Players who practise at home often have no partner. They need a table tennis ball launcher that stands free on the far end of the table, without a clamp, and sends balls over the net one at a time. The player changes pace, spin and drill from the near end, about 3 m away, without walking round. Elevation and the kind of sidespin may be set at the machine before a drill.

The buyer is a brand that sells online. The launcher travels by parcel, is put together by the customer without tools, and is judged in its first week. Jams cause most returns, so a jam should clear itself. If it doesn't, the customer must be able to see the ball and free it by hand. People will lift the machine by its top, with balls in it. It is used indoors, in dry rooms with some dust.

| Need | Target or limit |
|---|---|
| Yearly volume | 20,000 |
| Balls | 40.0 to 40.6 mm, 2.7 g |
| Balls held | at least 100 |
| Rate | settable, up to 80 a minute |
| Ball speed | settable, up to at least 15 m/s |
| Aim across the table | at least 20° to each side, changed between shots |
| Elevation | at least 15° down to 25° up |
| Spin | top, back, left, right and the mixes between |
| Height at which the ball leaves | at least 350 mm above the table |
| Footprint | at most 360 x 320 mm |
| Height, at any setting | at most 650 mm |
| Mass, filled | at most 3.5 kg |
| Supply | 12 V, 48 W mains adaptor with a 5.5 x 2.1 mm plug |
| Parcel | working after 0.8 m drops in its carton |

# The design

**What the numbers ask**

At 80 balls a minute there is 0.75 s between shots, and in that time the aim must cross its whole range. A 2.7 g ball at 15 m/s carries only 0.3 J, so throwing is easy. Getting single balls out of a heap, without jams, is the hard part. Recoil is harmless: 2.7 g at 18 m/s gives a 3 kg machine 16 mm/s, which rubber feet stop at once.

**Store low, push the balls up**

A bin above the head would feed by gravity. It would still need a metering wheel, though, and it puts the largest moulding and 0.27 kg of balls on top of a free-standing mast. The bin therefore becomes the base. A belt with flights could lift the balls, but it can't follow them round a swinging bend, so the last few would have to be pushed anyway. I push the whole file from the foot instead. About 12 balls stand between feeder and wheels and weigh 0.3 N.

The bin is 316 mm wide at its rim and 180 mm high. It holds about 6.6 L below the rim, which at 58% packing is some 114 balls. The faces of its floor slope at least 20° toward the feeder.

**One ball to a pocket**

Three nylon fingers sweep balls round a bowl on a 40 mm radius and up into a 43 mm channel. Each finger has a heel behind it that leaves room for one ball before the next finger. A sprung coil circles in the heap to break bridges. At the intake an acetal flap presses a proud ball home or lets it slip off. A leaf spring keeps the file from falling back.

The motor gives 4 mN m at 8,000 rpm. Three spur stages of 6, 5 and 6 make 180:1, so the wheel turns at 44 rpm and offers 133 pockets a minute. At 5,400 rpm it would offer only 90, and a full heap, which fills 6 or 7 pockets in 10, would let through no more than 54 to 63 balls a minute. After gear losses about 0.5 N m remains, or 12.5 N at the balls. The file's friction in the bend is the real load. I estimate 2 N with clean balls and 10 N with sticky ones and the head fully down. The driver senses the motor current and reverses on a jam.

The channel's front is a clear polycarbonate cover on five thumb screws, so a stuck ball is seen and freed without tools.

**Aiming without disturbing the file**

Turning the whole mast would swing the feeder too. Instead the yaw axis runs up the middle of the channel, so the standing balls don't notice it. A yoke turns on an acetal sleeve below and with the drive's hub above, nearly 100 mm apart. The head's 0.4 kg sits 144 mm ahead of the axis. With the elbow I allow 0.01 kg m², and reaching 150°/s in 0.1 s takes 0.26 N m. A 0.13 N m stepper through 20:80 teeth gives 0.35 N m after losses and margin. The full 50° takes about 0.43 s. An optical sensor finds the centre.

Elevation changes seldom, so a second motor isn't worth its weight on the yoke. The elbow hinges at the centre of its own bend, which keeps the bend's radius the same at every setting. The head's weight asks 0.44 N m about that hinge when the head points fully down. A stalled file of balls can add 25 N x 36 mm = 0.9 N m. A clamp bolt 34 mm out must then hold 39 N by friction, which takes about 160 N of clamping at a friction of 0.25. A brass knob on M5 gives that easily. An acetal rail in a slot of the elbow's tongue carries the balls past the moving joint.

**Two wheels for pace and spin**

One wheel ties spin to speed. Two, driven separately, give topspin, backspin or none. At 10,000 rpm a 50 mm wheel has a 26 m/s rim, which leaves room for slip and for a speed difference. Sponge tyres 37 mm apart grip the ball with an estimated 18 N over 23 mm of travel. At a friction of 0.8 the mean drive is 19 N, so the ball gets 0.44 J, or 18 m/s.

Belts and separate bearings would add parts, so each wheel sits on its motor's shaft through a brass adaptor. The motors are sunk into the head until their front bearings lie 8 mm from the wheel's middle. Grip and friction together load the 2.3 mm shaft with 23 N, and it sees 23 N x 8 mm / 1.19 mm³ = 155 MPa. That comes with every ball, and the edge of the pressed-on adaptor raises it, so the shaft's fatigue strength has to be worked out with the motor's maker.

For sidespin the player rolls the head about the shot line in 45° steps to ±90°. Swapping the wheel speeds reverses the spin, which gives eight directions in all. The motors lie in opposite lobes, so the head is nearly balanced. Two ball plungers of at least 6 N, in notches with 55° flanks, hold about 0.23 N m. A second leaf spring releases one ball at a time into the wheels, and a light beam counts the shots.

**Pieces for 20,000 a year**

At this volume the housings are injection-moulded ABS: 2.5 mm walls on most of what stands, 2 mm on most of what swings. Yoke, elbow and head are split on their middle plane, so that two-part moulds form the ball path without slides. Gears alternate acetal and nylon, because like plastics wear each other. The yaw sleeve, the ball rail and the flap are acetal, which slides well. Tyres are polyurethane foamed onto nylon hubs. The yaw motor's bracket is stamped steel, and screws are cold-headed.

**Power, signals and the moving cable**

Both wheel motors at 1.3 A, the feed at 0.75 A, about 2 W for yaw and 1 W for the board come to some 43 W, within the 48 W adaptor. Each supply pole uses two 3 A contacts. One seven-core cable hangs in a loop beside the elbow and takes up yaw, pitch and roll. The roll stops at ±90° keep it from winding up. The remote uses 2.4 GHz radio, since infrared would have to be pointed.

**Into the carton and out again**

Gearbox, column, aiming head, top housing and clear cover are built as one mast. The customer lowers it into the bin and turns two thumb screws, so the parcel never has to hold a mast by its foot. When the machine is lifted by the top housing, three lid screws and then two M4 bolts take the pull, a cap reaching 22 mm down the column takes the tilt, and the bin hangs from bridges over the two thumb screws. A wheel motor is changed together with its pressed-on adaptor, after the head is opened and the wheel unscrewed.

**Check against the brief**

- Balls held: met, about 114. Ball size: not shown yet. About 41 mm at the tightest places, in the bend and the barrel, leaves 0.4 mm over the largest ball, and moulding tolerances and the pivot's play have to be summed against that.
- Rate: open. I expect 8 or 9 pockets in 10 to fill, but only 6 or 7 under a full heap, which gives 133 x 0.6 = 80 balls a minute, with nothing to spare. Whether the pockets fill as well at this speed has to be tested; if not, the feed needs a faster motor.
- Ball speed: 18 m/s calculated, to be tested.
- Aim: 25° to each side, but two full pockets in a row send balls 0.45 s apart, and the full swing takes about 0.43 s: to be tested. Elevation: met, 20° down to 30° up. Spin: met in all eight directions, its strength to be tested.
- Leaving height: met, 399 mm with the head fully down.
- Footprint: met on the table, 325 x 287 mm. With the head 17° down, the barrel brings the depth at the muzzle to 319.6 mm, just the limit: to be checked on the first mouldings. Height: met, 544 mm over the housing and about 600 mm with the head fully up and rolled by 45°.
- Mass: 3.0 kg by estimate, against 3.5 kg filled; the filled machine has to be weighed.
- Supply: some 43 W of 48 W at rated loads. Starting and stalled motors draw more, so their drivers' current limits have to be worked out. The 43 W alone are 3.6 A through a 2 A time-lag fuse, which holds only if the wheel motors are fully loaded for short moments: to be tested, and a larger fuse fitted if it blows.
- Freeing a ball by hand: met in the channel, though the balls that cover the lowest thumb screw must be taken out first; missed in the elbow and head, which are opaque and screwed shut. Both need a clear hatch on thumb screws, whose opening stops the wheels; its place between yoke, motors and cable has to be worked out.
- Parcel drops, lifting by the top and radio range: to be tested.
- Dust: the feed's gears run in a case, but the tyres' grip and the light beam have to be tried with dust on them.

Sticky balls under a full heap may still stall the feed now and then, and the reversal has to clear them. It can't draw back the file above the leaf spring, so jams in the bend must be part of that test. The mast stands mostly behind the four feet at the bin's corners, so a knock backward at the top is the weak direction. Two more feet therefore stand 49 mm further back, under the gear case, and the push that tips the machine has to be measured. Changing the remote's cells takes a screwdriver. A finger pushed into the muzzle must not reach the soft tyres, which calls for more than a warning: behind a barrel that ends at the head's face they would lie only 23 mm inside. The barrel therefore stands 57.5 mm out of the head. The tyres then lie just over 80 mm inside, only about 0.1 mm beyond the 80 mm test finger of IEC 61032. Tolerances and the tyres' growth at speed can use that up, so the barrel must become longer and the bin's back move in by as much. The barrel juts out over the bin's front, and what it costs in pace and spin has to be tested. The model below still lacks the hatches and the longer barrel, and can't be released before it has them.

design.py (build123d, millimetres) builds the pieces and their assembly, and ends with product, the parts list, where each made piece names the folder of its shop programs. Its other words: bodies: what moves as one, the first standing still; joins: how the copies of a body hold; joints: a tree, each at 0 in the pose drawn; after: joints that move first; holds_by: the pair that keeps a setting, or hand, or load; loose: taken away before the rest moves; stops: copies that meet at the end of a range; couples: gears, screws, belts and cables; followers: pushed along until they touch; cables: drawn only; order: each copy with the way it comes from, and how far; show: about six seconds of the product at work; comes_out: pulls right out; beside: lies by the product; yearly: how many are made in a year; spec: the ratings, loads, sizes and flows of such a product; drives: what moves each axis; tools: tool points with their payload. Part 1 of 3:

FILE: design.py
"""Table tennis serving robot: hopper, ball lift, swinging and tilting elbow, two-wheel head, and remote."""

import math
from functools import cache

from build123d import *


# The origin lies on the table under the ball channel; the robot serves toward -y.
X, Y, Z = Vector(1, 0, 0), Vector(0, 1, 0), Vector(0, 0, 1)
BALL = 40
PASSAGE = 43                    # clear width of channel, sleeve and elbow
WALL, THIN = 2.5, 2             # walls of the standing mouldings, and of those that swing
DRAFT = 0.6
PILOT, CLEAR, BOSS, WELL = 2.3, 3.2, 6.4, 6.2       # for 2.9 tapping screws: pilot, clearance, boss, room for the head
SMALL_PILOT, SMALL_CLEAR = 1.7, 2.5                 # for 2.2 tapping screws
M4_CLEAR, M4_NUT, M4_NUT_HIGH = 4.4, 7, 3.2
INSERT_LONG, INSERT_HOLE = 6, 5                     # M4 heat-set insert; the hole is drawn as the knurl leaves it

# Hopper
HOPPER_HALF, HOPPER_FRONT, HOPPER_BACK, RIM_Z, RIM = 158, -203, 37, 180, 11
BAY_HALF, BAY_BACK, BAY_RIM = 75, 75, 10
SKIRT_DRAFT, BIN_DRAFT, SKIRT_Z = 1.5, 2, 0.8
ARCH_HIGH, ARCH_SLANT, FOOT_WIDE = 14, 12, 39
FUNNEL_Z, SUMP_Z, SUMP_HALF, WELL_Z = 90, 20, 14, 8  # the funnel runs flush into the feeder's bowl
LEGS = [(x, y) for x in (-130, 130) for y in (-175, 10)]
BAY_LEGS = [(-52, 59), (52, 59)]                    # under the gear case, against a knock backward
FOOT_STEM, FOOT_HIGH = 8, 1.5
HANGERS = [(-81, 168), (81, 168)]                   # thumb screws that hold the column's wings
BRIDGE_Y, BRIDGE, SHUT_OFF = 28.6, 1.5, 3           # a bridge over each of them: its front, its thickness, the lean of the core under it

# Column
COLUMN_HALF, COLUMN_DEEP, SHELF_Z, SPINE_Y, COLUMN_TOP = 41.5, 60, 392, 38, 498
BASE_HALF, SHOULDER_Z, FLARE_Z, FLARE_R = 74, 137, 195, 68
GROOVE_Y = PASSAGE / 2
PLATE_Y = GROOVE_Y + WALL                           # back of the bowl and of the wings
WING_HALF, WING_Z, WING_PAD = 100, (128, 179), 1.8
BOX_Z = 186                                         # the column's closed back begins here
EAR_X, EAR_Z, EAR_THICK = 32, (206, 326), 3
INTAKE_EAR, COVER_PEG = (64, 114), (56, 127)        # a fifth screw holds the cover at its mouth
COVER_EARS = [(s * EAR_X, z) for z in EAR_Z for s in (-1, 1)] + [INTAKE_EAR]
COVER_BORE, COVER_WALL = 21.8, 2.2
COVER_RIBS, COVER_RIB_HALF, COVER_RIB_OUT = [184 + 40 * k for k in range(5)], 35, 27
SLEEVE_SCREWS = [(-EAR_X, 380), (EAR_X, 380)]
BACK_SCREWS = [(0, 245, 45), (0, 365, 45), (0, 460, 56)]  # x, z, and y of the boss's end
TOP_BOLTS = [(-28, 50), (15, 50)]
CAP_Z, CAP_WALL = 476, 2.4                          # the top housing's cap comes down so far round the column
HARNESS = (-12, 54)                                 # where the leads pass into the top housing
JACK_AT, SWITCH_AT = (-20, 212), (16, 212)

# Feeder
ROTOR_Z, ORBIT, LEAVE, INTAKE = 82, 40, 45, 12      # the balls circle at ORBIT, go under the cover at INTAKE, and leave the circle at LEAVE degrees
BOWL_R, BOWL_LIP = ORBIT + PASSAGE / 2, 1.5
SWAN_R = ORBIT * math.cos(math.radians(LEAVE)) / (1 - math.cos(math.radians(LEAVE)))  # the counter-bend into the channel
SWAN_Z = ROTOR_Z + (ORBIT + SWAN_R) * math.sin(math.radians(LEAVE))
DRUM_R, DRUM_Y, FINGER_WIDE, FINGER_THICK, FINGER_TIP = 18, 3, 7, 3.6, 47
FINGER_CURVE, FINGER_REACH = 38, 40                 # radius and angle by which a finger cups forward
HEEL_WAY, HEEL_Y, HEEL_WIDE = -20, -7, 3.6          # its heel trails to this angle, and rises so far
FINGER_SCREW, FINGER_PEG, FINGERS = 13.2, 7.5, (0, 120, 240)
SHAFT, SHAFT_END, SHAFT_FLATS, GEAR_PIN = 12, 9, 7, 4
PINION, SHIFT = 12, 0.3
STAGES = [(0.6, 72), (0.8, 60), (1, 72)]            # module and teeth of each wheel, from the motor on: 180 to 1
STAGE_Y = [(26, 30), (31.5, 36.5), (37.5, 44.5)]
STAGE_WAYS = (20, 30, 125)                          # direction from each wheel to its pinion
CASE_HALF, CASE_Z, CASE_Y, FEED_MOTOR_Y = 53, (40, 166), 46, 35.5
CASE_SCREWS = [(-55, 25), (55, 25), (-32, 172), (32, 172)]
MOTOR_HOLES, PIN_LONG, FORK = 17, 28, (0, 161)
PIN_END = PLATE_Y - 1 + PIN_LONG
FLAP_SCREWS, FLAP_Y, FLAP_THICK, FLAP_LONG, FLAP_WIDE = (6, 15), -30, 1.2, 30, 12
LEAF_WIDE, LEAF_THICK, LEAF_BEND = 8, 0.5, 2
CHECK_SUNK, GATE_SUNK = 1.5, 3                      # depth of a ball spring's seat in the column, and in the discharge tube
LEAF_FOOT, LEAF_RAMP, LEAF_TIP, LEAF_RISE, LEAF_DROOP = 4.5, 53.5, 2.5, 8, 45
LEAF_END = LEAF_FOOT + LEAF_RAMP + LEAF_TIP
CHECK_AT, CHECK_LEAN = (13, 106), 12
STIRRER = {"wire": 1.5, "outer": 8, "active_coils": 53, "free_length": 85, "fitted_length": 85}
STIRRER_R, STIRRER_WAY, STIRRER_PEG = 11.5, 45, 9

# Yaw and pitch
SLEEVE, SLEEVE_TOP = 48, 414
BEND_R, PIVOT_Z = 36, 432                           # the pitch axis is the centre of the bend
PITCH, PITCH_RANGE, YAW_RANGE = -6, (-20, 30), 25
ELBOW_HALF = PASSAGE / 2 + THIN
ELBOW_R = BEND_R + ELBOW_HALF
YOKE_IN = ELBOW_HALF + 0.5
YOKE_OUT, YOKE_R, YOKE_END, TONGUE_END = YOKE_IN + WALL, ELBOW_R + 0.5, 63, 18
TONGUE_TAPER, CHEEK_BEVEL, TONGUE_EDGE = 25, 12, 1.2  # the elbow's tongue thins to its edge over so many degrees, its cheeks over so many mm
GUIDE_R, GUIDE_WIDE, GUIDE_LUGS = ELBOW_R - THIN, 6, (0, 50)
BEND_CLEAR = 41                                     # between guide and hub: so tight that the chain of balls can't buckle and lock
TRUNNION, CLAMP_R, CLAMP_WAY, KNOB_END = 8, 34, 220, 65
KEY_LONG, KEY_THICK, KEY_TOP = 13, 7, 510           # the yoke's blade, in the hub of the sector
TAIL, TAIL_R, STOP_Z = 7, 33, (397, 413)            # the yoke's tail meets a stop on the column, two degrees past the range
STOP_X = TAIL_R * math.sin(math.radians(YAW_RANGE + 2)) + TAIL / 2
PIVOT = (-BEND_R, PIVOT_Z)
YOKE_SCREWS = [((-30, 404), (-25, 404)), ((21.4, 465), (17.2, 462.6))]  # (y, z) of each ear's screw and root
DUCT, TUBE_BORE, TUBE, TUBE_END = 26, 42.6, 46.6, 88
ELBOW_SCREWS = [((-36, BEND_R + s * 26.8), (-36, BEND_R + s * 22)) for s in (-1, 1)]
RING_R, RING_WIDE, NOTCH_DEEP, NOTCH_HALF, LUG_WIDE, LEAF_AT = 27, 4, 1.6, 55, 8, 22

# Head, about the nip between the wheels
NIP = 105                                           # from the end of the bend
BAND_HALF, BAND_HIGH, BAND_Y, BAND_ROUND = 21, 82, (-30, 40), (32, 25)
BOSS_R, MUZZLE_Y, COLLAR_Y, RING_Y = 31, -33, 45, 31
LOBE_HIGH, LOBE_Y, LOBE_ROUND, LOBE_OUT, LOBE_TIP = 72, (-28, 38.5), (26, 22), 60.5, 54.5
WAIST, WAIST_R, LOBE_R = 46, 52, 26
WHEEL, WHEEL_Z, WHEEL_WIDE, TYRE = 50, 43.5, 14, 8  # sponge tyres, 37 apart, grip a ball with about 18 N
MOTOR_X, MOTOR_CUP = 10.5, 28.7                     # the motors are sunk so far that their front bearings reach the wheels' sides
WHEEL_MOTOR, WHEEL_BOSS, WHEEL_HOLES = (27.7, 37.8), (10, 2.5), (2.5, 16)  # size 385: can, bearing boss, thread and spacing of the face holes
WHEEL_SHAFT, WHEEL_SHAFT_LONG, SHAFT_POINT = 2.3, 12, (1.5, 0.8)
BARREL_BORE, BARREL_END, FLANGE_Y, FLANGE_R = 41.5, 15, -27.6, 27
BARREL_TIP, BARREL_NECK, BARREL_FRONT = -90.5, 24.6, 23.8  # so long that an 80 mm finger can't reach the tyres; radii behind and before the dial's shoulder
HEAD_SCREWS = [(6, -75.6), (6, 75.6), (32, -39), (32, 39)]
LOBE_SCREWS, LOBE_SEAT = [(8, -20), (8, 20)], 38
BEAM_Y, BEAM_X, HEAD_INLET = -14, 33, (26, -30)
CROSSING, CROSSING_WIDE = [(31.5, -50.5), (31.5, -55.5)], 6.4  # a closed duct takes the left side's plugs across the band
HEAD_BOARD_X, HEAD_BOARD, HEAD_BOARD_SCREWS = 26, (-18, 22, -59, -29), [(-14.5, -44), (10.5, -44)]
HEAD_SOCKETS = {"Trunk": (7, 18, -44, 90), "Upper": (2, 4, -34, 0), "Receiver": (3, -9, -34, 0), "Lower": (2, 4, -53.5, 0), "Emitter": (3, -9, -53.5, 0)}  # JST XH: ways, y, z, turn
DETENT_BALL, PLUNGER, PLUNGER_LONG, PLUNGER_X = 5, 6, 6, RING_R + 1.4  # GN 614 ball plunger, and the seat of its collar
DETENT_X = RING_R - NOTCH_DEEP + DETENT_BALL / 2 / math.sin(math.radians(NOTCH_HALF))
ADAPTOR, ADAPTOR_X, ADAPTOR_FLAT, FLAT_LONG = 6, (-11.5, 7.5), 2.4, 8

# Top housing
TOP_HALF, TOP_Y, TOP_Z, TOP_ROUND, TOP_WALL = 57.5, (-18, 76), 544, 28, 2.2
YAW_TEETH, YAW_MOTOR_AT, SECTOR_TEETH, SECTOR_Z, HUB = (20, 80), (30, 40), 15, (504.6, 510.6), 18  # module 1
YAW_WAY = math.degrees(math.atan2(YAW_MOTOR_AT[1], YAW_MOTOR_AT[0]))
VANE_R, VANE_TOP = 13, 518
BRACKET_Z, BRACKET_THICK, BRACKET_SCREWS = 511.2, 1.5, [(3, 54), (49, 12.5), (33, 67)]
STEPPER, STEPPER_LONG, STEPPER_HOLES, STEPPER_PILOT, STEPPER_SHAFT = 42, 23, 31, 22, 20  # NEMA 17
LID_SCREWS, LID_SEAT = [(-49, -10), (36, -10), (20, 68)], 521
LID_SLOT_Z, FLOOR_SLOTS = (525, 538), (-51.5, -47.5, -38, -34, -30, 47.5, 51.5)  # vents
OUTLET = (47, 505.5)                                # the head's cable leaves the front wall here
BOARD_Z, BOARD_THICK = 522, 1.6
BOARD_OUTLINE = [(-54, -4), (-43, -4), (-43, -15), (30, -15), (30, -4), (36, -4), (36, 17), (7, 17), (7, 49), (-22, 49), (-22, 72), (-37, 72), (-48, 64), (-54, 53)]
BOARD_SCREWS = [(-49.5, 1), (22, -10.5), (-4, 44.8), (-39, 64)]
SOCKETS = {"Supply": (5, -28, 61, 90), "Feed": (2, -15, 44, 0), "Yaw": (4, 2.5, 31, 90), "Head": (7, 23, 12, 0)}  # JST XH: ways, x, y, turn
GROMMET, GROMMET_FLANGE, HEAD_CABLE = 6.6, 9, 4

# Remote, standing with its keys toward -y
REMOTE_HALF, REMOTE_HIGH, REMOTE_Y, REMOTE_WALL = 24, 168, (-9, 13), 1.8
REMOTE_AT = (-235, -90)
WINDOW, WINDOW_Z, PANEL_Z = (38, 35), 136.5, (4, 115)
KEYS = [(14 * i, 73 + 16.8 * k, 9.4 if (i, k) == (0, 0) else 7.5) for k in range(3) for i in (-1, 0, 1)]
ROCKERS, ROCKER = [(s * 11.3, z) for z in (21, 50.3) for s in (-1, 1)], (9.4, 18.5)
KEY_PADS = [(x, z) for x, z, _ in KEYS] + [(x, z + s * 5) for x, z in ROCKERS for s in (-1, 1)]
REMOTE_BOARD_Y, REMOTE_BOARD_HALF, REMOTE_BOARD_Z, MAT_THICK = -4.4, 21.5, (10, 158), 1.4
REMOTE_SCREWS = [(x, z) for x in (-16, 16) for z in (7.2, 160.8)]
REMOTE_PEGS = [(0, 35.6), (-7, 98)]
REMOTE_POSTS = [(x, z) for x in (-18.5, 18.5) for z in (18, 45, 81, 112, 145)]
HOLDER, HOLDER_Z, DOOR_SCREW_Z = (25, 53, 12), 43, 9.5
HOLDER_PINS, PILL, PILL_THICK, KEY_TRAVEL = [(-6.5, 66.8), (6.5, 66.8)], 4, 0.5, 0.5


# ---------------------------------------------------------------- sketches and features

def front(y):
    """Sketch plane (x, z) at y, facing the player."""
    return Plane.XZ.offset(-y)


def side(x):
    """Sketch plane (y, z) at x, facing right."""
    return Plane.YZ.offset(x)


def level(z):
    return Plane.XY.offset(z)


def tan(angle):
    return math.tan(math.radians(angle))


def polar(r, angle, centre=(0, 0)):
    return centre[0] + r * math.cos(math.radians(angle)), centre[1] + r * math.sin(math.radians(angle))


def rect(x0, x1, y0, y1, r=0):
    with BuildSketch() as s:
        with Locations(((x0 + x1) / 2, (y0 + y1) / 2)):
            RectangleRounded(abs(x1 - x0), abs(y1 - y0), r) if r else Rectangle(abs(x1 - x0), abs(y1 - y0))
    return s.sketch


def discs(d, *centres):
    with BuildSketch() as s:
        with Locations(*(centres or [(0, 0)])):
            Circle(d / 2)
    return s.sketch


def hexagon(flats, centre, turn=0):
    with BuildSketch() as s:
        with Locations(centre):
            RegularPolygon(flats / 2, 6, major_radius=False, rotation=turn)
    return s.sketch


def poly(*points):
    with BuildSketch() as s:
        with BuildLine():
            Polyline(*points, close=True)
        make_face()
    return s.sketch


def bar(a, b, wide):
    """A round-ended bar between two centres."""
    with BuildSketch() as s:
        with Locations(((a[0] + b[0]) / 2, (a[1] + b[1]) / 2)):
            SlotCenterToCenter(math.dist(a, b), wide, rotation=math.degrees(math.atan2(b[1] - a[1], b[0] - a[0])))
    return s.sketch


def fan(r0, r1, a0, a1, centre=(0, 0)):
    """Part of a ring, between two radii and two angles."""
    outer, inner = ([polar(r, a, centre) for a in (a0, (a0 + a1) / 2, a1)] for r in (r1, r0))
    with BuildSketch() as s:
        with BuildLine():
            ThreePointArc(*outer)
            Line(outer[0], inner[0])
            Line(outer[2], inner[2])
            if r0:
                ThreePointArc(*inner)
        make_face()
    return s.sketch


def rounded(outline, r, *near):
    """The outline with its corners nearest to those points rounded."""
    with BuildSketch() as s:
        add(outline)
        fillet([s.vertices().sort_by_distance((*p, 0))[0] for p in near], r)
    return s.sketch


def grown(outline, by):
    if not by:
        return outline
    with BuildSketch() as s:
        add(outline)
        offset(amount=by, kind=Kind.INTERSECTION)
    return s.sketch


def prism(outline, plane, length, draft=0):
    """The outline drawn from the plane along its normal (or against it), narrowing by the draft (or widening)."""
    solids = []
    for face in outline.faces():
        solid = Solid.extrude(face, (0, 0, length))
        if draft:
            walls = [f for f in solid.faces() if f.bounding_box().size.Z > abs(length) / 2]
            solid = solid.draft(walls, Plane.XY, draft if length > 0 else -draft)
        solids.append(plane.location * solid)
    return Part(solids)


def pad(outline, plane, length, draft=0):
    add(prism(outline, plane, length, draft))


def pocket(outline, plane, length, draft=0):
    add(prism(outline, plane, length, draft), mode=Mode.SUBTRACT)


def keep(outline, plane, length, draft=0):
    add(prism(outline, plane, length, draft), mode=Mode.INTERSECT)


def half_round(r, y0, y1, draft=0):
    """The right half of a round along y; the draft is that of its ends."""
    return prism(discs(2 * r), front(-100), -200) & prism(rect(y0, y1, -60, 60), side(0), 60, draft)


def spun(section, axis=Axis.Z, plane=Plane.XZ, angle=360):
    """A section (r, along) revolved."""
    return Solid.revolve(plane.location * section.face(), angle, axis)


def sunk(d, centres, plane, length, lead=0.4, draft=DRAFT):
    """Cored holes from the plane inward, each with a lead-in."""
    way = math.copysign(1, length)
    hole = spun(poly((0, 0), (d / 2 + lead, 0), (d / 2, way * lead), (d / 2 - (abs(length) - lead) * tan(draft), length), (0, length)))
    add([plane.location * Pos(*c) * hole for c in centres], mode=Mode.SUBTRACT)


def teeth(module, count, shift=0, only=None):
    """Involute spur teeth at 20 degrees, with backlash, the first along x; with only, a sector of so many."""
    pitch = module * count / 2
    base, tip, root = pitch * math.cos(math.radians(20)), pitch + module * (1 + shift), pitch - module * (1.25 - shift)
    involute = lambda r: math.degrees(math.tan(a := math.acos(min(base / r, 1))) - a)
    thick = module * (math.pi / 2 + 2 * shift * tan(20)) - 0.1 * module - 0.02
    half = lambda r: math.degrees(thick / 2 / pitch) + involute(pitch) - involute(r)
    foot = max(base, root)
    radii = [root, (foot + 2 * pitch + tip) / 4, tip] if base < root else [base, (3 * base + 2 * tip) / 5, tip]
    turns = [360 * (k - (only - 1) / 2 if only else k) / count for k in range(only or count)]
    edges, last = [], None
    for turn in turns:
        rise, fall = ([polar(r, turn + s * half(r)) for r in radii[::-s]] for s in (-1, 1))
        start, end = polar(root, turn - half(foot)), polar(root, turn + half(foot))
        first = start if last is None else first
        edges += [Edge.make_line(last, start)] if last else []
        edges += [Edge.make_three_point_arc(*rise), Edge.make_line(rise[2], fall[0]), Edge.make_three_point_arc(*fall)]
        edges += [Edge.make_line(start, rise[0]), Edge.make_line(fall[2], end)] if base > root else []
        last = end
    ends = [last, polar(root, 180 * only / count), (0, 0), polar(root, -180 * only / count), first] if only else [last, first]
    return Sketch([Face(Wire(edges + [Edge.make_line(a, b) for a, b in zip(ends, ends[1:])]))])


def joining_ears(ears, male):
    """Screw ears on a half that parts at x = 0: a boss with a pilot and a spigot, or the thin ear that the spigot enters."""
    screws = [screw for screw, _ in ears]
    for screw, root in ears:
        pad(bar(screw, root, BOSS + 0.6) & (discs(2 * math.dist(screw, root), screw) if male else rect(-999, 999, -999, 999)), side(0), 8 if male else WALL + 0.5, DRAFT)
    if male:
        pad(discs(4.8, *screws), side(0), -0.8)
        sunk(PILOT, screws, side(-0.8), 9, 0.3)
    else:
        pocket(discs(5, *screws), side(0), 1)
        pocket(discs(CLEAR, *screws), side(0), 4)


# ---------------------------------------------------------------- hopper

def hopper_outside(inset=0, down_to=SKIRT_Z):
    half, bay = HOPPER_HALF - inset, BAY_HALF - inset
    plan = rect(-half, half, HOPPER_FRONT + inset, HOPPER_BACK - inset, 4 - inset) + rect(-bay, bay, 0, BAY_BACK - inset, 4 - inset)
    return prism(grown(plan, inset * tan(SKIRT_DRAFT)), level(RIM_Z - inset), down_to - RIM_Z + inset, -SKIRT_DRAFT)


def hopper_arches():
    def arch(a, b):
        a, b = a + FOOT_WIDE, b - FOOT_WIDE
        top = [(b - ARCH_SLANT, ARCH_HIGH), (a + ARCH_SLANT, ARCH_HIGH)]
        return rounded(poly((a, 0), (b, 0), *top), 8, *top)
    spread = RIM_Z * tan(SKIRT_DRAFT)
    return [prism(arch(-HOPPER_HALF - spread, HOPPER_HALF + spread), front(300), 600),
            prism(arch(HOPPER_FRONT - spread, HOPPER_BACK + spread), side(-300), 600)]


@cache
def hopper_bin(by=0):
    """The room for the balls: a funnel, the well in which the column stands, and the bay for its gear case."""
    top = RIM_Z + 10
    wall = lambda at_rim, draft, z: (at_rim - (RIM_Z - z) * tan(draft), z)
    both = lambda *right: poly(*right, *[(-x, z) for x, z in right[::-1]])
    half, near, back = HOPPER_HALF - RIM, HOPPER_FRONT + RIM, HOPPER_BACK - RIM
    rooms = [(both((SUMP_HALF, SUMP_Z), wall(half, BIN_DRAFT, FUNNEL_Z), wall(half, BIN_DRAFT, top)),
              poly((-4, SUMP_Z), (0, SUMP_Z), wall(back, DRAFT, FUNNEL_Z), wall(back, DRAFT, top), wall(near, -BIN_DRAFT, top), wall(near, -BIN_DRAFT, FUNNEL_Z))),
             (both(wall(BASE_HALF + 3, DRAFT, WELL_Z), wall(BASE_HALF + 3, DRAFT, top)),
              poly(wall(-2.5, -DRAFT, WELL_Z), wall(back, DRAFT, WELL_Z), wall(back, DRAFT, top), wall(-2.5, -DRAFT, top))),
             (both(wall(BAY_HALF - BAY_RIM, DRAFT, WELL_Z), wall(BAY_HALF - BAY_RIM, DRAFT, top)),
              poly((10, WELL_Z), wall(BAY_BACK - BAY_RIM, DRAFT, WELL_Z), wall(BAY_BACK - BAY_RIM, DRAFT, top), (10, top)))]
    with BuildPart() as room:
        for across, along in rooms:
            add(prism(grown(across, by), front(300), 600) & prism(grown(along, by), side(-300), 600))
    return room.part


def hopper_nut_pockets(by=0):
    """A nut drops into the rim behind each hanger; its screw passes a slot in the inner wall."""
    back, deep = HOPPER_BACK - RIM, M4_NUT / 2 / math.cos(math.radians(30))
    pockets = []
    for x, z in HANGERS:
        pockets.append(prism(rect(x - M4_NUT / 2 - 0.1 - by, x + M4_NUT / 2 + 0.1 + by, BRIDGE_Y + BRIDGE + 0.04 - by, HOPPER_BACK - WALL + by), level(z - deep - by), 30, -DRAFT))
        slot = prism(bar((x, z), (x, z + 30), M4_CLEAR + 2 * by), front(back - 1), -WALL - 2)
        pockets.append(slot & prism(rect(x - M4_NUT, x + M4_NUT, 0, BRIDGE_Y + by), level(z - deep - by), 30, -DRAFT))
    return pockets


def hopper_bridge_arches():
    """Between slot and nut the screw passes under a bridge, cored from below, by which the hopper hangs when the robot is carried."""
    r, down = M4_CLEAR / 2, 7
    arches = []
    for x, z in HANGERS:
        foot = r + down * tan(SHUT_OFF)
        arch = discs(M4_CLEAR, (x, z)) + poly((x - foot, z - down), (x + foot, z - down), (x + r, z), (x - r, z))
        span = prism(rect(x - M4_NUT, x + M4_NUT, BRIDGE_Y, BRIDGE_Y + BRIDGE), level(z + r + 0.1), -2 * down, -SHUT_OFF)
        arches.append((prism(arch, front(0), -HOPPER_BACK) & span) - hopper_bin(WALL))
    return arches


def make_hopper():
    with BuildPart() as hopper:
        add(hopper_outside())
        fillet(hopper.edges().group_by(Axis.Z)[-1], 1.5)
        add(hopper_outside(WALL, -5), mode=Mode.SUBTRACT)
        add(hopper_arches(), mode=Mode.SUBTRACT)
        add(hopper_bin(WALL) & prism(rect(-300, 300, -300, 300), level(0), RIM_Z - 1))
        for x, z in HANGERS:
            pad(rect(x - 5.8, x + 5.8, HOPPER_BACK - RIM + 1, HOPPER_BACK - 1), level(RIM_Z - 1), z - RIM_Z - 5, DRAFT)
        pad(discs(FOOT_STEM + 3.6, *LEGS), level(FOOT_HIGH), FUNNEL_Z, -DRAFT)
        add(prism(discs(FOOT_STEM, *LEGS), level(FOOT_HIGH), FUNNEL_Z, DRAFT) - hopper_bin(WALL), mode=Mode.SUBTRACT)
        add(hopper_bin(), mode=Mode.SUBTRACT)
        add(hopper_nut_pockets(), mode=Mode.SUBTRACT)
        add(hopper_bridge_arches(), mode=Mode.SUBTRACT)
        for high in (4.5, FOOT_HIGH - WELL_Z + 1):  # blind bosses, above and below the bay's floor
            pad(discs(FOOT_STEM + 3.6, *BAY_LEGS), level(WELL_Z - 1), high, DRAFT)
        pocket(discs(FOOT_STEM, *BAY_LEGS), level(FOOT_HIGH), 8, DRAFT)
    return hopper.part


# ---------------------------------------------------------------- column

ROTOR = (0, ROTOR_Z)
SWAN = (SWAN_R, SWAN_Z)
AXES = [ROTOR]                  # of the motor, the two transfer gears and the main gear
for (module, count), way in zip(STAGES[::-1], STAGE_WAYS[::-1]):
    AXES.insert(0, polar(module * (count + PINION) / 2, way, AXES[0]))


def column_outline(inset=0):
    flare = (COLUMN_HALF + FLARE_R, FLARE_Z)
    foot = rect(-BASE_HALF, BASE_HALF, WELL_Z + PLATE_Y * tan(DRAFT), SHOULDER_Z - 3)
    shape = foot + rect(-COLUMN_HALF, COLUMN_HALF, ROTOR_Z, COLUMN_TOP + 10) + (rect(0, BASE_HALF, ROTOR_Z, FLARE_Z) - discs(2 * FLARE_R, flare))
    shape = rounded(shape, 6, (-BASE_HALF, WELL_Z), (BASE_HALF, WELL_Z), (-BASE_HALF, SHOULDER_Z), (-COLUMN_HALF, SHOULDER_Z), (BASE_HALF, SHOULDER_Z))
    return grown(shape, -inset)


def track(by=0):
    """The bowl, the swan neck and the straight channel."""
    half = PASSAGE / 2 + by
    return discs(2 * (ORBIT + half), ROTOR) + fan(SWAN_R - half, SWAN_R + half, 180, 180 + LEAVE, SWAN) + rect(-half, half, SWAN_Z, SHELF_Z + 5)


def column_room(wall):
    """The hollow of the column's back, behind walls of that thickness."""
    with BuildPart() as room:
        pad(column_outline(wall), front(wall), wall - COLUMN_DEEP - 1, -DRAFT)
        pocket(rect(-50, 50, SHELF_Z - wall, COLUMN_TOP + 20), front(SPINE_Y + wall), 50, -DRAFT)
        pocket(rect(-50, 50, COLUMN_TOP - wall, COLUMN_TOP + 20), front(COLUMN_DEEP + 1), 30, -DRAFT)
        pocket(track(wall + 0.25), front(0), -GROOVE_Y - wall, DRAFT)
    return room.part


def column_open_back():
    return poly((PLATE_Y, -20), (100, -20), (100, BOX_Z), (COLUMN_DEEP, BOX_Z), (PLATE_Y, BOX_Z - 4))


def column_notches():
    """Open to the back, in the top wall: for the two bolts and for the leads."""
    return [bar(p, (p[0], 70), M4_CLEAR) for p in TOP_BOLTS] + [rect(HARNESS[0] - 8, HARNESS[0] + 8, HARNESS[1] - 6, 70, 2)]


def shaft_relief():
    """In the column's top front edge, for the end of the yaw motor's shaft."""
    x, y = YAW_MOTOR_AT
    return prism(rect(x - 3.5, x + 3.5, BRACKET_Z + BRACKET_THICK - STEPPER_SHAFT - 5, COLUMN_TOP + 1), front(y + 3.5), y + 4.5 - SPINE_Y, -DRAFT)


CHECK = Pos(CHECK_AT[0], GROOVE_Y + CHECK_SUNK, CHECK_AT[1]) * Rot(0, -CHECK_LEAN, 0) * Plane((0, 0, 0), (0, 0, 1), (0, -1, 0)).location


def leaf_seat(deep):
    """In a ball spring's coordinates: the recess that clocks its foot and sinks its screw's head, and the screw's pilot."""
    half, end = LEAF_WIDE / 2 + 0.15, 2 * LEAF_FOOT + 10 * deep
    recess = poly((-LEAF_FOOT - 0.3, 0), (2 * LEAF_FOOT, 0), (end, deep), (end, deep + 1), (-LEAF_FOOT - 0.3, deep + 1))
    return [prism(recess, front(half), 2 * half), prism(discs(SMALL_PILOT), level(0), -6.5, DRAFT)]


def leaf_relief(deep, long):
    """Under its tip, so that the largest ball presses it down freely."""
    return prism(rect(LEAF_END - 5, LEAF_END - 5 + long, -LEAF_WIDE / 2 - 1, LEAF_WIDE / 2 + 1), level(0), deep + 1)


def make_column():
    with BuildPart() as column:
        pad(column_outline(), front(0), -COLUMN_DEEP, -DRAFT)
        pocket(column_open_back(), side(-120), 240)
        pocket(rect(-50, 50, SHELF_Z, 520), front(SPINE_Y), SPINE_Y + 1, -DRAFT)
        pocket(rect(-50, 50, COLUMN_TOP, 520), front(COLUMN_DEEP), COLUMN_DEEP - SPINE_Y + 1, -DRAFT)
        for (x, _), (bolt, _) in zip(SLEEVE_SCREWS, TOP_BOLTS):  # level lands for the sleeve and the top housing
            pad(rect(x - 2, x + 2, SHELF_Z - 1, SHELF_Z), front(0), -SPINE_Y)
            pad(rect(bolt - 4.5, bolt + 4.5, COLUMN_TOP - 1, COLUMN_TOP), front(SPINE_Y), SPINE_Y - COLUMN_DEEP)
        wings = rounded(rect(-WING_HALF, WING_HALF, *WING_Z), 14, *[(x, z) for x in (-WING_HALF, WING_HALF) for z in WING_Z])
        pad(wings, front(PLATE_Y), WALL)
        pad(discs(12, *HANGERS), front(PLATE_Y), -WING_PAD)
        pocket(discs(M4_CLEAR, *HANGERS), front(0), -30)
        add(column_room(WALL), mode=Mode.SUBTRACT)

        # The stripper, a rib that the fingers pass in front of, leads the balls off the drum.
        pocket(track(0.25), front(0), -GROOVE_Y, DRAFT)
        stripper = SWAN_R + PASSAGE / 2 - 0.5  # it stands proud of the cover's bore, so that the balls meet no step
        pad(fan(stripper, stripper + 2.2, 194, 180 + LEAVE - 6, SWAN), front(GROOVE_Y), GROOVE_Y - DRUM_Y - 1.5, DRAFT)
        lip = Pos(0, 0, ROTOR_Z) * spun(poly((BOWL_R - 1, 0), (BOWL_R + BOWL_LIP, 0), (BOWL_R - 1, BOWL_LIP + 1)), Axis.Y, Plane.XY)
        add(lip & prism(fan(0, 2 * BOWL_R, 115, 358 + INTAKE, ROTOR), front(5), 10), mode=Mode.SUBTRACT)  # no ball can ride on the bowl's lip
        add(CHECK * prism(discs(5), level(-0.5), -7.2, DRAFT))
        add([CHECK * recess for recess in (*leaf_seat(CHECK_SUNK), leaf_relief(CHECK_SUNK, 9))], mode=Mode.SUBTRACT)

        for z in (275, 345):  # cross ribs
            pad(rect(-COLUMN_HALF + 1, COLUMN_HALF - 1, z - 0.9, z + 0.9) - rect(-GROOVE_Y - 1, GROOVE_Y + 1, 0, 500), front(WALL), WALL - PLATE_Y + 1, DRAFT)
        pad(discs(9, *COVER_EARS), front(WALL), -6, DRAFT)
        sunk(INSERT_HOLE, COVER_EARS, front(0), -9, 0.2, 0)
        pad(discs(BOSS, *SLEEVE_SCREWS), front(WALL), -7, DRAFT)
        sunk(PILOT, SLEEVE_SCREWS, front(0), -10)
        pocket(discs(4.2, COVER_PEG), front(0), -WALL)

        for s in (-1, 1):  # yaw stops: a wall, with a fin at each end
            stop = rect(s * STOP_X, s * (STOP_X + 19), *STOP_Z) - rect(s * (STOP_X + THIN), s * (STOP_X + 20), STOP_Z[0] + THIN, STOP_Z[1] - THIN)
            pad(stop, front(SPINE_Y), 12, DRAFT)

        # Seats of the gears
        pad(discs(SHAFT + 5, ROTOR), front(PLATE_Y), PLATE_Y - STAGE_Y[2][0] + 1.3, DRAFT)
        sunk(SHAFT + 0.25, [ROTOR], front(STAGE_Y[2][0] - 1.3), 16)
        for axis, (y, _) in zip(AXES[1:3], STAGE_Y):
            pad(discs(GEAR_PIN + 3.6, axis), front(PLATE_Y), PLATE_Y - y + 0.3, DRAFT)
            sunk(GEAR_PIN + 0.15, [axis], front(y - 0.3), y - 0.3 - PLATE_Y + 1)
        pad(discs(BOSS, *CASE_SCREWS), front(WALL), WALL - PLATE_Y, DRAFT)
        sunk(PILOT, CASE_SCREWS, front(PLATE_Y), PLATE_Y - WALL)

        for x, z, end in BACK_SCREWS:
            root = PLATE_Y if z < SHELF_Z else SPINE_Y + WALL
            pad(discs(BOSS, (x, z)), front(root), root - end, DRAFT)
            sunk(PILOT, [(x, z)], front(end), end - root)
        for x, y in TOP_BOLTS:  # nut traps
            under = COLUMN_TOP - WALL
            pad(rect(x - 5.4, x + 5.4, under - M4_NUT_HIGH - 2.4, under + 1), front(SPINE_Y + WALL), SPINE_Y + WALL - y - 4, DRAFT)
            pocket(rect(x - M4_NUT / 2, x + M4_NUT / 2, under - M4_NUT_HIGH - 0.5, under - 0.07), front(SPINE_Y + WALL), -25, -DRAFT)
            pocket(bar((x, y), (x, 70), M4_CLEAR), level(under), -7)
        for notch in column_notches():
            pocket(notch, level(COLUMN_TOP), -WALL - 0.4)
        add(shaft_relief(), mode=Mode.SUBTRACT)
    return column.part


def make_back_cover():
    half, back = COLUMN_HALF + COLUMN_DEEP * tan(DRAFT), COLUMN_DEEP + WALL
    lip = half - WALL - 0.3
    with BuildPart() as cover:
        pad(rect(-half, half, BOX_Z, CAP_Z - 0.3, 2), front(COLUMN_DEEP), -WALL)
        fillet(cover.edges().group_by(Axis.Y)[-1], 1)
        pad(rect(-lip, lip, BOX_Z + 1, CAP_Z - 3, 3) - rect(-lip + 1.5, lip - 1.5, BOX_Z + 2.5, CAP_Z - 4.5, 1.5), front(COLUMN_DEEP), 3)
        for x, z, end in BACK_SCREWS:
            pad(discs(WELL + 4, (x, z)), front(end), end - COLUMN_DEEP, -DRAFT)
            pocket(discs(WELL, (x, z)), front(end + WALL), end + WALL - back, -DRAFT)
            pocket(discs(CLEAR, (x, z)), front(end), -WALL)
        pocket(discs(8.2, JACK_AT), front(COLUMN_DEEP), -WALL)  # 5.5 x 2.1 panel jack
        pocket(rect(SWITCH_AT[0] - 9.6, SWITCH_AT[0] + 9.6, SWITCH_AT[1] - 6.45, SWITCH_AT[1] + 6.45), front(COLUMN_DEEP), -WALL)  # rocker switch
    return cover.part


def channel(r, past=0):
    """The front half of the balls' way, from the intake up to the sleeve."""
    section = lambda x: (discs(2 * r, (x, 0)) & rect(-200, 200, -r - 1, 0)).face()
    with BuildPart() as way:
        pad(section(0), level(SWAN_Z), SHELF_Z - 0.3 - SWAN_Z + past)
        add(Solid.revolve(Pos(0, 0, SWAN_Z) * section(0), LEAVE, Axis((SWAN_R, 0, SWAN_Z), (0, -1, 0))))
        add(Solid.revolve(Pos(0, 0, ROTOR_Z) * Rot(0, -LEAVE, 0) * section(ORBIT), LEAVE - INTAKE + past, Axis((0, 0, ROTOR_Z), (0, 1, 0))))
    return way.part


FLAP = Pos(0, 0, ROTOR_Z) * Rot(0, -INTAKE, 0) * Pos(ORBIT, 0, 0)  # at the intake; its z points the way of the balls


def finger_room():
    """Under the cover, for the fingers with their heels."""
    return prism(discs(2 * FINGER_TIP + 5, ROTOR), front(HEEL_Y - 1.5), HEEL_Y - 1.5, -DRAFT)


def make_channel_cover():
    with BuildPart() as cover:
        add(channel(COVER_BORE + COVER_WALL))
        with BuildSketch() as rib:
            Ellipse(COVER_RIB_HALF, COVER_RIB_OUT)
        wedge = prism(poly((0, -1.3), (0, 1.3), (-30, 0.9), (-30, -0.9)), side(-40), 80)
        add([Pos(0, 0, z) * (wedge & prism(rib.sketch_local, level(-2), 4)) for z in COVER_RIBS])
        add(FLAP * Pos(0, 0, 2) * (wedge & prism(discs(2 * COVER_RIB_OUT + 4), level(-2), 4)))  # stiffens the mouth
        for z in EAR_Z:
            pad(rect(-EAR_X - 8, EAR_X + 8, z - 7, z + 7, 2), front(0), EAR_THICK)
        corners = [polar(BOWL_R + 8, INTAKE + 1, ROTOR), (INTAKE_EAR[0] + 6, INTAKE_EAR[1] + 4), (COVER_PEG[0] + 2, COVER_PEG[1] + 7)]
        pad(rounded(poly(polar(BOWL_R - 3, INTAKE + 1, ROTOR), *corners, polar(BOWL_R - 3, LEAVE + 6, ROTOR)), 2, *corners), front(0), EAR_THICK)
        pocket(discs(M4_CLEAR, *COVER_EARS), front(0), EAR_THICK)
        pad(discs(4, COVER_PEG), front(0), -WALL)
        seats = [(0, z) for z in FLAP_SCREWS]
        add(FLAP * prism(bar((0, 3.5), seats[0], 5.4) + discs(5.4, seats[1]), front(FLAP_Y), FLAP_Y + COVER_BORE - 1, -DRAFT))
        add(FLAP * prism(discs(SMALL_PILOT + 0.1, *seats), front(FLAP_Y), -6), mode=Mode.SUBTRACT)
        add(channel(COVER_BORE, 1), mode=Mode.SUBTRACT)
        add(FLAP * spun(poly((0, -1), (COVER_BORE + 1.6, -1), (COVER_BORE - 1.2, 6), (0, 6))), mode=Mode.SUBTRACT)  # the mouth's lead-in
        pocket(discs(2 * DRUM_R + 10, ROTOR), front(0), 30, -DRAFT)
        add(finger_room(), mode=Mode.SUBTRACT)
    return cover.part


def flap_line(out):
    """Side view (y, z) of the flap, so far out from its underside: foot, step, blade and tip."""
    lip, step = 0.6 - COVER_BORE, -0.5 - out * 0.8
    return [(FLAP_Y - out, 25), (FLAP_Y - out, step), (lip - out, step - 2.5), (lip - out, 9 - FLAP_LONG), (lip - 2 - out, -FLAP_LONG - 1)]


def make_anti_jam_flap():
    """A slippery leaf that lies 2.5 over a seated ball. It presses a proud ball into its pocket, and lets a second one slip off sideways."""
    half, tip = FLAP_WIDE / 2, -4  # the tip turns in, with the balls' circle
    ends = [(-half, FLAP_SCREWS[1] + 4.5), (half, FLAP_SCREWS[1] + 4.5), (tip + half, -FLAP_LONG), (tip - half, -FLAP_LONG)]
    with BuildPart() as flap:
        pad(poly(*flap_line(0), *flap_line(FLAP_THICK)[::-1]), side(-20), 40)
        keep(rounded(poly(*ends[:2], (half, -10), *ends[2:], (-half, -10)), 2.5, *ends), front(2 - COVER_BORE), 14, DRAFT)
        pocket(discs(SMALL_CLEAR, *[(0, z) for z in FLAP_SCREWS]), front(FLAP_Y), FLAP_THICK)
    return flap.part


M4_BLANK = 3.55  # the shank, before its thread is rolled


def thumb_screw(head, high, length):
    with BuildPart() as screw:
        add(spun(rounded(poly((0, -length), (1.5, -length), (2, 0.5 - length), (2, -1.2), (M4_BLANK / 2, -1), (M4_BLANK / 2, 0), (head / 2, 0), (head / 2, high), (0, high)), 0.6, (head / 2, high))))
    return screw.part


COVER_SCREW, HANGER_SCREW = (8.5, 4, 8), (11, 4.5, 12)  # knurled head's diameter and height, length of the M4 shank


def make_cover_screw():
    return thumb_screw(*COVER_SCREW)


def make_hanger_screw():
    return thumb_screw(*HANGER_SCREW)


def make_ball_spring():
    """A leaf that a ball presses aside with about 1 N and that rises again behind it. Its foot lies on z = 0, screwed down at the origin."""
    outer = LEAF_BEND + LEAF_THICK
    with BuildPart() as leaf:
        pad(rect(-LEAF_FOOT, LEAF_FOOT, 0, LEAF_THICK), front(LEAF_WIDE / 2), LEAF_WIDE)
        knee = (LEAF_FOOT, outer)
        pad(fan(LEAF_BEND, outer, -90, LEAF_RISE - 90, knee), front(LEAF_WIDE / 2), LEAF_WIDE)
        ramp = Pos(*polar(outer, LEAF_RISE - 90, knee)) * Rot(0, 0, LEAF_RISE)
        crest = (LEAF_RAMP, -LEAF_BEND)
        tip = Pos(*polar(LEAF_BEND, 90 - LEAF_DROOP, crest)) * Rot(0, 0, -LEAF_DROOP) * rect(0, LEAF_TIP, 0, LEAF_THICK)
        pad(ramp * (rect(0, LEAF_RAMP, 0, LEAF_THICK) + fan(LEAF_BEND, outer, 90 - LEAF_DROOP, 90, crest) + tip), front(LEAF_WIDE / 2), LEAF_WIDE)
        pocket(discs(SMALL_CLEAR), level(0), LEAF_THICK)
    return leaf.part


# ---------------------------------------------------------------- feeder

def case_body(by=0):
    """The gear case's room, grown by so much; the motor stands in a cup that is sunk into it."""
    with BuildPart() as body:
        pad(rect(-CASE_HALF + WALL - by, CASE_HALF - WALL + by, CASE_Z[0] + WALL - by, CASE_Z[1] - WALL + by, 14 + by), front(PLATE_Y), PLATE_Y - CASE_Y - by, DRAFT)
        pocket(discs(2 * (18.7 - by * 0.7), AXES[0]), front(FEED_MOTOR_Y - WALL + by), -20, -DRAFT)
    return body.part


FEED_MOTOR_SCREWS = [polar(MOTOR_HOLES / 2, STAGE_WAYS[0] + s * 90, AXES[0]) for s in (-1, 1)]


def make_gear_case():
    with BuildPart() as case:
        add(case_body(WALL))
        pad(rect(-60, 60, CASE_SCREWS[0][1] - 5, CASE_SCREWS[2][1] + 5, 5), front(PLATE_Y), -WALL)
        add(case_body(), mode=Mode.SUBTRACT)
        pocket(discs(CLEAR, *CASE_SCREWS), front(PLATE_Y), -WALL)
        pocket(discs(8.2, AXES[0]) + discs(3.3, *FEED_MOTOR_SCREWS), front(FEED_MOTOR_Y), WALL)
        pocket(discs(WELL, *FEED_MOTOR_SCREWS), front(FEED_MOTOR_Y - THIN), 1)
        for s in (-1, 1):  # a fork pinches the motor's two leads
            pad(rect(FORK[0] + s * 1.2, FORK[0] + s * 3, FORK[1] - 2.5, FORK[1] + 2.5), front(CASE_Y + WALL), -6, DRAFT)
        pad(discs(SHAFT + 5, ROTOR), front(CASE_Y + WALL), -3, DRAFT)
        sunk(SHAFT + 0.25, [ROTOR], front(CASE_Y), -6)
        for axis, end in zip(AXES[1:3], (STAGE_Y[1][1] + 0.8, STAGE_Y[2][1] + 0.3)):
            pad(discs(GEAR_PIN + 4, axis), front(CASE_Y), CASE_Y - end, DRAFT)
            pad(discs(GEAR_PIN + 4, axis), front(CASE_Y + WALL), CASE_Y + WALL - PIN_END - 1.5, DRAFT)
            sunk(GEAR_PIN - 0.06, [axis], front(end), end - PIN_END, draft=0)
    return case.part


def feed_shaft(play=0):
    return discs(2 + play) & rect(-2, 0.5 + play / 2, -2, 2)


def make_feed_pinion():
    with BuildPart() as pinion:
        pad(teeth(STAGES[0][0], PINION, SHIFT), front(STAGE_Y[0][0] - 0.7), -5.5)
        pocket(feed_shaft(-0.04), front(STAGE_Y[0][0] + 4.8), 5.5)  # pressed on the motor's 2 mm shaft with its flat
        pocket(discs(2.6), front(STAGE_Y[0][0] + 4.8), 0.4, 40)
    return pinion.part


def gear_wheel(stage, hub):
    """The wheel of a stage: a toothed rim on a web."""
    (module, count), (y0, y1) = STAGES[stage], STAGE_Y[stage]
    pad(teeth(module, count, -SHIFT), front(y0), y0 - y1)
    dish = discs(module * (count - 3.1) - 4.5) - discs(hub)
    pocket(dish, front(y0), (y0 - y1) / 2 + 1.1)
    pocket(dish, front(y1), (y1 - y0) / 2 - 1.1)


def transfer_gear(stage, end):
    with BuildPart() as gear:
        gear_wheel(stage, GEAR_PIN + 4.4)
        module, (face, back) = STAGES[stage + 1][0], STAGE_Y[stage]
        pad(discs(module * (PINION + 3)), front(back), (back - face) / 2, -10)
        pad(teeth(module, PINION, SHIFT), front(back), back - end)
        sunk(GEAR_PIN + 0.35, [(0, 0)], front(face), face - end, 0.3)
    return gear.part


def make_first_gear():
    return transfer_gear(0, STAGE_Y[1][1] + 0.5)


def make_second_gear():
    return transfer_gear(1, STAGE_Y[2][1] - 0.2)


def shaft_end(play=0):
    return discs(SHAFT_END + play) & rect(-9, 9, -(SHAFT_FLATS + play) / 2, (SHAFT_FLATS + play) / 2)


def make_main_gear():
    y0, y1 = STAGE_Y[2]
    with BuildPart() as gear:
        gear_wheel(2, SHAFT + 2.6)
        pad(discs(SHAFT + 2.6), front(y0), 1)
        pad(discs(SHAFT + 2.6), front(y1), y1 - CASE_Y + 0.3)
        pad(discs(SHAFT), front(y0), y0 - GROOVE_Y + 0.5, DRAFT)
        pad(discs(SHAFT), front(y1), y1 - CASE_Y - WALL - 3, DRAFT)
        chamfer(gear.edges().group_by(Axis.Y)[0] + gear.edges().group_by(Axis.Y)[-1], 0.4)
        pad(shaft_end(), front(GROOVE_Y), GROOVE_Y - DRUM_Y - WALL, DRAFT)
        pocket(discs(SHAFT - 4.2), front(CASE_Y + WALL + 3), CASE_Y + 3 - GROOVE_Y + 0.5, DRAFT)
        sunk(PILOT, [(0, 0)], front(DRUM_Y + WALL), -20)
    return gear.part


STIRRER_SEAT = front(DRUM_Y).location * Pos(*polar(STIRRER_R, STIRRER_WAY))


def make_pickup_wheel():
    screws, pegs = ([polar(r, a) for a in FINGERS] for r in (FINGER_SCREW, FINGER_PEG))
    back = GROOVE_Y - 0.5
    with BuildPart() as wheel:
        pad(discs(2 * DRUM_R), front(back), back - DRUM_Y + 3, DRAFT)
        pocket(discs(2 * DRUM_R - 2 * THIN), front(back), back - DRUM_Y - WALL, DRAFT)
        pocket(discs(2 * DRUM_R - 2 * THIN - 0.4), front(DRUM_Y), 3)
        for a in FINGERS:  # each finger lies in a notch of the rim, on a peg
            pocket(Rot(0, 0, a) * rect(10, 20, -FINGER_WIDE / 2 - 0.1, FINGER_WIDE / 2 + 0.1), front(DRUM_Y), 3)
        pad(discs(2.8, *pegs), front(DRUM_Y), 2.5)
        pad(discs(SHAFT_END + 4), front(DRUM_Y + WALL), DRUM_Y + WALL - back, DRAFT)
        pocket(shaft_end(0.08), front(GROOVE_Y), GROOVE_Y - DRUM_Y - WALL, DRAFT)
        pocket(discs(CLEAR), front(DRUM_Y), -WALL)
        pad(discs(BOSS - 0.4, *screws), front(DRUM_Y + WALL), -6.5, DRAFT)
        sunk(PILOT, screws, front(DRUM_Y), -9.5)
        peg = STIRRER["outer"] / 2 - STIRRER["wire"] + 0.1  # the coils open by so much, and grip it
        add(STIRRER_SEAT * spun(poly((0, 0), (peg, 0), (peg, STIRRER_PEG - 1), (peg - 0.5, STIRRER_PEG), (0, STIRRER_PEG))))
    return wheel.part


FINGER_FACE = DRUM_Y - FINGER_THICK


def make_finger():
    """Cupped forward, so that it doesn't press its ball on the bowl's lip. The heel shortens the next pocket to one ball, and lifts a second one off."""
    toe, heel = polar(FINGER_CURVE, FINGER_REACH - 90, (DRUM_R, FINGER_CURVE)), polar(FINGER_TIP - FINGER_WIDE / 2, HEEL_WAY)
    with BuildPart() as finger:
        with BuildSketch() as blade:
            with BuildLine():
                Line((FINGER_PEG, 0), (DRUM_R, 0))
                JernArc((DRUM_R, 0), (1, 0), FINGER_CURVE, FINGER_REACH)
                offset(amount=FINGER_WIDE / 2)
            make_face()
        pad(rounded(blade.sketch_local + bar(toe, heel, FINGER_WIDE), 3, polar(FINGER_WIDE, 240, toe)), front(DRUM_Y), FINGER_THICK, DRAFT)
        fillet(finger.edges().group_by(Axis.Y)[0], 0.5)
        ramp = poly((FINGER_FACE + 1, toe[1] + 2), (HEEL_Y, heel[1] + 2), (HEEL_Y, heel[1] - 5), (FINGER_FACE + 1, heel[1] - 5))
        add(prism(bar(toe, heel, HEEL_WIDE), front(FINGER_FACE), FINGER_FACE - HEEL_Y, DRAFT) & prism(ramp, side(0), 60))
        pocket(discs(CLEAR, (FINGER_SCREW, 0)) + discs(3, (FINGER_PEG, 0)), front(DRUM_Y), FINGER_THICK)
    return finger.part


def make_stirrer():
    """A close-wound coil that circles in the heap and breaks its bridges. It gives way to 2 N, and springs back from a right angle."""
    with BuildPart() as stirrer:
        pad(discs(STIRRER["outer"]) - discs(STIRRER["outer"] - 2 * STIRRER["wire"]), level(0), STIRRER["fitted_length"])
    return stirrer.part


# ---------------------------------------------------------------- yaw sleeve, yoke and elbow

def make_yaw_sleeve():
    with BuildPart() as sleeve:
        pad(rect(-EAR_X - 6, EAR_X + 6, -WALL - 0.5, 30, 1) + discs(SLEEVE + 8), level(SHELF_Z), WALL)
        pad(discs(SLEEVE), level(SHELF_Z + WALL), SLEEVE_TOP - SHELF_Z - WALL, DRAFT)
        chamfer(sleeve.edges().group_by(Axis.Z)[-1], 0.6)
        sunk(PASSAGE + 1.4, [(0, 0)], level(SHELF_Z), SLEEVE_TOP - SHELF_Z, draft=3)  # it narrows, and centres the balls for the bend
        for x, z in SLEEVE_SCREWS:
            pad(rect(x - 5.5, x + 5.5, -WALL - 0.13, 0), level(SHELF_Z), z - 4 - SHELF_Z, DRAFT)
            pocket(bar((x, z), (x, z - 10), CLEAR), front(0), WALL + 1)
    return sleeve.part


def yoke_hood(by=0):
    """Side view of the yoke's room: it stands on the socket and arches forward over the bend."""
    floor = SLEEVE_TOP + 0.5 + WALL - by
    return fan(0, YOKE_R + by, 0, YOKE_END + 20, PIVOT) + rect(-BEND_R - 20, YOKE_R + by - BEND_R, floor, PIVOT_Z)

def blade(play=0):
    return prism(grown(rect(-KEY_THICK / 2, KEY_THICK / 2, -KEY_LONG / 2, KEY_LONG / 2), play), level(COLUMN_TOP - 1), 15, DRAFT)


def guide_lugs(play=0):
    """The ball guide's dovetails, in side view."""
    root, end = YOKE_R - 1, YOKE_R + WALL + 4 * play
    lug = poly((root, -1.2 - play), (end, -2.4 - 2.3 * play), (end, 2.4 + 2.3 * play), (root, 1.2 + play))
    return Sketch([(Pos(*PIVOT) * Rot(0, 0, a) * lug).face() for a in GUIDE_LUGS])


def guide_seats():
    return prism(guide_lugs(0.1), side(0), GUIDE_WIDE / 4 + 0.03, DRAFT)


def make_ball_guide():
    """A slippery rail, clamped between the yoke's halves. It lies in the slot of the elbow's tongue, so that the balls meet no step at any pitch."""
    back = YOKE_R + 0.28
    with BuildPart() as guide:
        foot = poly((GUIDE_R, 0), (back, 0), (back, SLEEVE_TOP + WALL + 1 - PIVOT_Z), (GUIDE_R + 0.5, SLEEVE_TOP + WALL + 1 - PIVOT_Z))
        pad(Pos(*PIVOT) * (fan(GUIDE_R, back, 0, YOKE_END) + foot), side(0), GUIDE_WIDE / 2, DRAFT)
        pad(guide_lugs(), side(0), GUIDE_WIDE / 4, DRAFT)
        mirror(about=Plane.YZ)
    return guide.part


def yoke_half(left):
    floor, socket = SLEEVE_TOP + 0.5, SLEEVE / 2 + 0.2
    with BuildPart() as half:
        pad(grown(yoke_hood(WALL), 0.3), side(0), YOKE_OUT, DRAFT)
        pocket(grown(yoke_hood(), 0.3), side(0), YOKE_IN, DRAFT)
        mouth = polar(80, YOKE_END, PIVOT)
        pocket(poly(PIVOT, mouth, (-80, mouth[1]), (-80, 400), (-socket - 2.5, 400), (-socket - 2.5, PIVOT_Z - 10)), side(0), YOKE_OUT, DRAFT)
        pocket(poly(PIVOT, (-socket - 2.5, PIVOT_Z - 10), (-20, PIVOT_Z - 10), (-20, PIVOT_Z)), side(0), YOKE_IN)
        pad(discs(28, PIVOT) + rect(-BEND_R, -20, floor, PIVOT_Z), side(YOKE_IN), WALL)
        pad(discs(2 * socket + 4.4) & rect(0, 50, -50, 50), level(SHELF_Z + WALL), floor - SHELF_Z - WALL + 1)
        pad(poly((-7, COLUMN_TOP - 0.4), (9, COLUMN_TOP - 0.4), *[polar(YOKE_R + 1.5, a, PIVOT) for a in range(32, YOKE_END, 10)]), side(0), KEY_THICK / 2, DRAFT)
        add(blade() & prism(rounded(rect(-KEY_LONG / 2, KEY_LONG / 2, COLUMN_TOP - 1, KEY_TOP), 1.5, (-9, KEY_TOP), (9, KEY_TOP)), side(0), KEY_THICK, DRAFT))
        add(prism(bar((0, socket), (0, TAIL_R), TAIL), level(SHELF_Z), 30) & prism(rect(socket - 1, SPINE_Y, *STOP_Z), side(0), TAIL, DRAFT))
        joining_ears(YOKE_SCREWS, left)
        sunk(2 * socket, [(0, 0)], level(SHELF_Z + WALL), SLEEVE_TOP - SHELF_Z - WALL - 1, 0.5)
        add(prism(discs(2 * socket - 0.4), level(floor), -3) & prism(rect(-30, 30, SHELF_Z, floor), side(0), 30, DRAFT), mode=Mode.SUBTRACT)
        pocket(discs(PASSAGE + 0.6), level(floor - 1), WALL + 2)
        pocket(fan(YOKE_R - 8, YOKE_R + 0.3, 10, YOKE_END + 10, PIVOT), side(0), 10, DRAFT)
        add(guide_seats(), mode=Mode.SUBTRACT)
        if left:  # the quadrant: its slot's ends are the stops, and seven ticks mark the elevation
            high, low = CLAMP_WAY - (PITCH_RANGE[1] - PITCH), CLAMP_WAY - (PITCH_RANGE[0] - PITCH)
            rim = [polar(CLAMP_R + 11, a, PIVOT) for a in (high - 14, low + 14)]
            pad(rounded(fan(0, CLAMP_R + 11, high - 14, low + 14, PIVOT), 5, *rim), side(YOKE_IN), WALL)
            pad(poly(PIVOT, polar(CLAMP_R + 6, low + 14, PIVOT), (1.5 - BEND_R, floor), (1.5 - BEND_R, PIVOT_Z)), side(YOKE_IN), WALL)
            toe = polar(CLAMP_R + 1, low + 14, PIVOT)
            pad(bar(toe, polar(18, 25, PIVOT), 1.6) + bar((-BEND_R - 1, floor + 1.5), (0, floor + 1.5), 1.6), side(YOKE_OUT - 0.5), 5, DRAFT)  # stiffening ribs
            ends = [polar(CLAMP_R, a, PIVOT) for a in (high + 0.3, low - 0.3)]
            pocket(fan(CLAMP_R - 2.7, CLAMP_R + 2.7, high + 0.3, low - 0.3, PIVOT) + discs(5.4, *ends), side(YOKE_IN), WALL)
            for k in range(7):
                pocket(Pos(*PIVOT) * Rot(0, 0, high + k * (low - high) / 6) * rect(CLAMP_R + 6, CLAMP_R + 10, -0.4, 0.4), side(YOKE_OUT), -0.4)
        sunk(TRUNNION + 0.3, [PIVOT], side(YOKE_IN), WALL, 0.3)
        if left:
            mirror(about=Plane.YZ, mode=Mode.REPLACE)
    return half.part


def make_yoke_left():
    return yoke_half(True)


def make_yoke_right():
    return yoke_half(False)


def elbow_duct(by=0):
    """Side view of the elbow's room, about the pivot."""
    r = ELBOW_R - THIN + by
    return fan(0, r, TONGUE_END - 20, 90) + rect(-DUCT + THIN - by, 0, -10, r)


def shot_tube(d, y0, y1, draft=0):
    """Half of a round along the shot line, in the elbow's coordinates."""
    return Pos(0, 0, BEND_R) * half_round(d / 2, y0, y1, draft)


CLAMP = polar(CLAMP_R, CLAMP_WAY + PITCH)
DISCHARGE = Plane((-PASSAGE / 2 - GATE_SUNK, -LEAF_AT, BEND_R), (0, -1, 0), (1, 0, 0)).location  # the ball spring in the discharge tube


def tongue_slot():
    """For the ball guide."""
    return prism(rect(-5, 70, 0, 70) - discs(2 * GUIDE_R - 4), side(0), GUIDE_WIDE / 2 + 0.3, DRAFT)
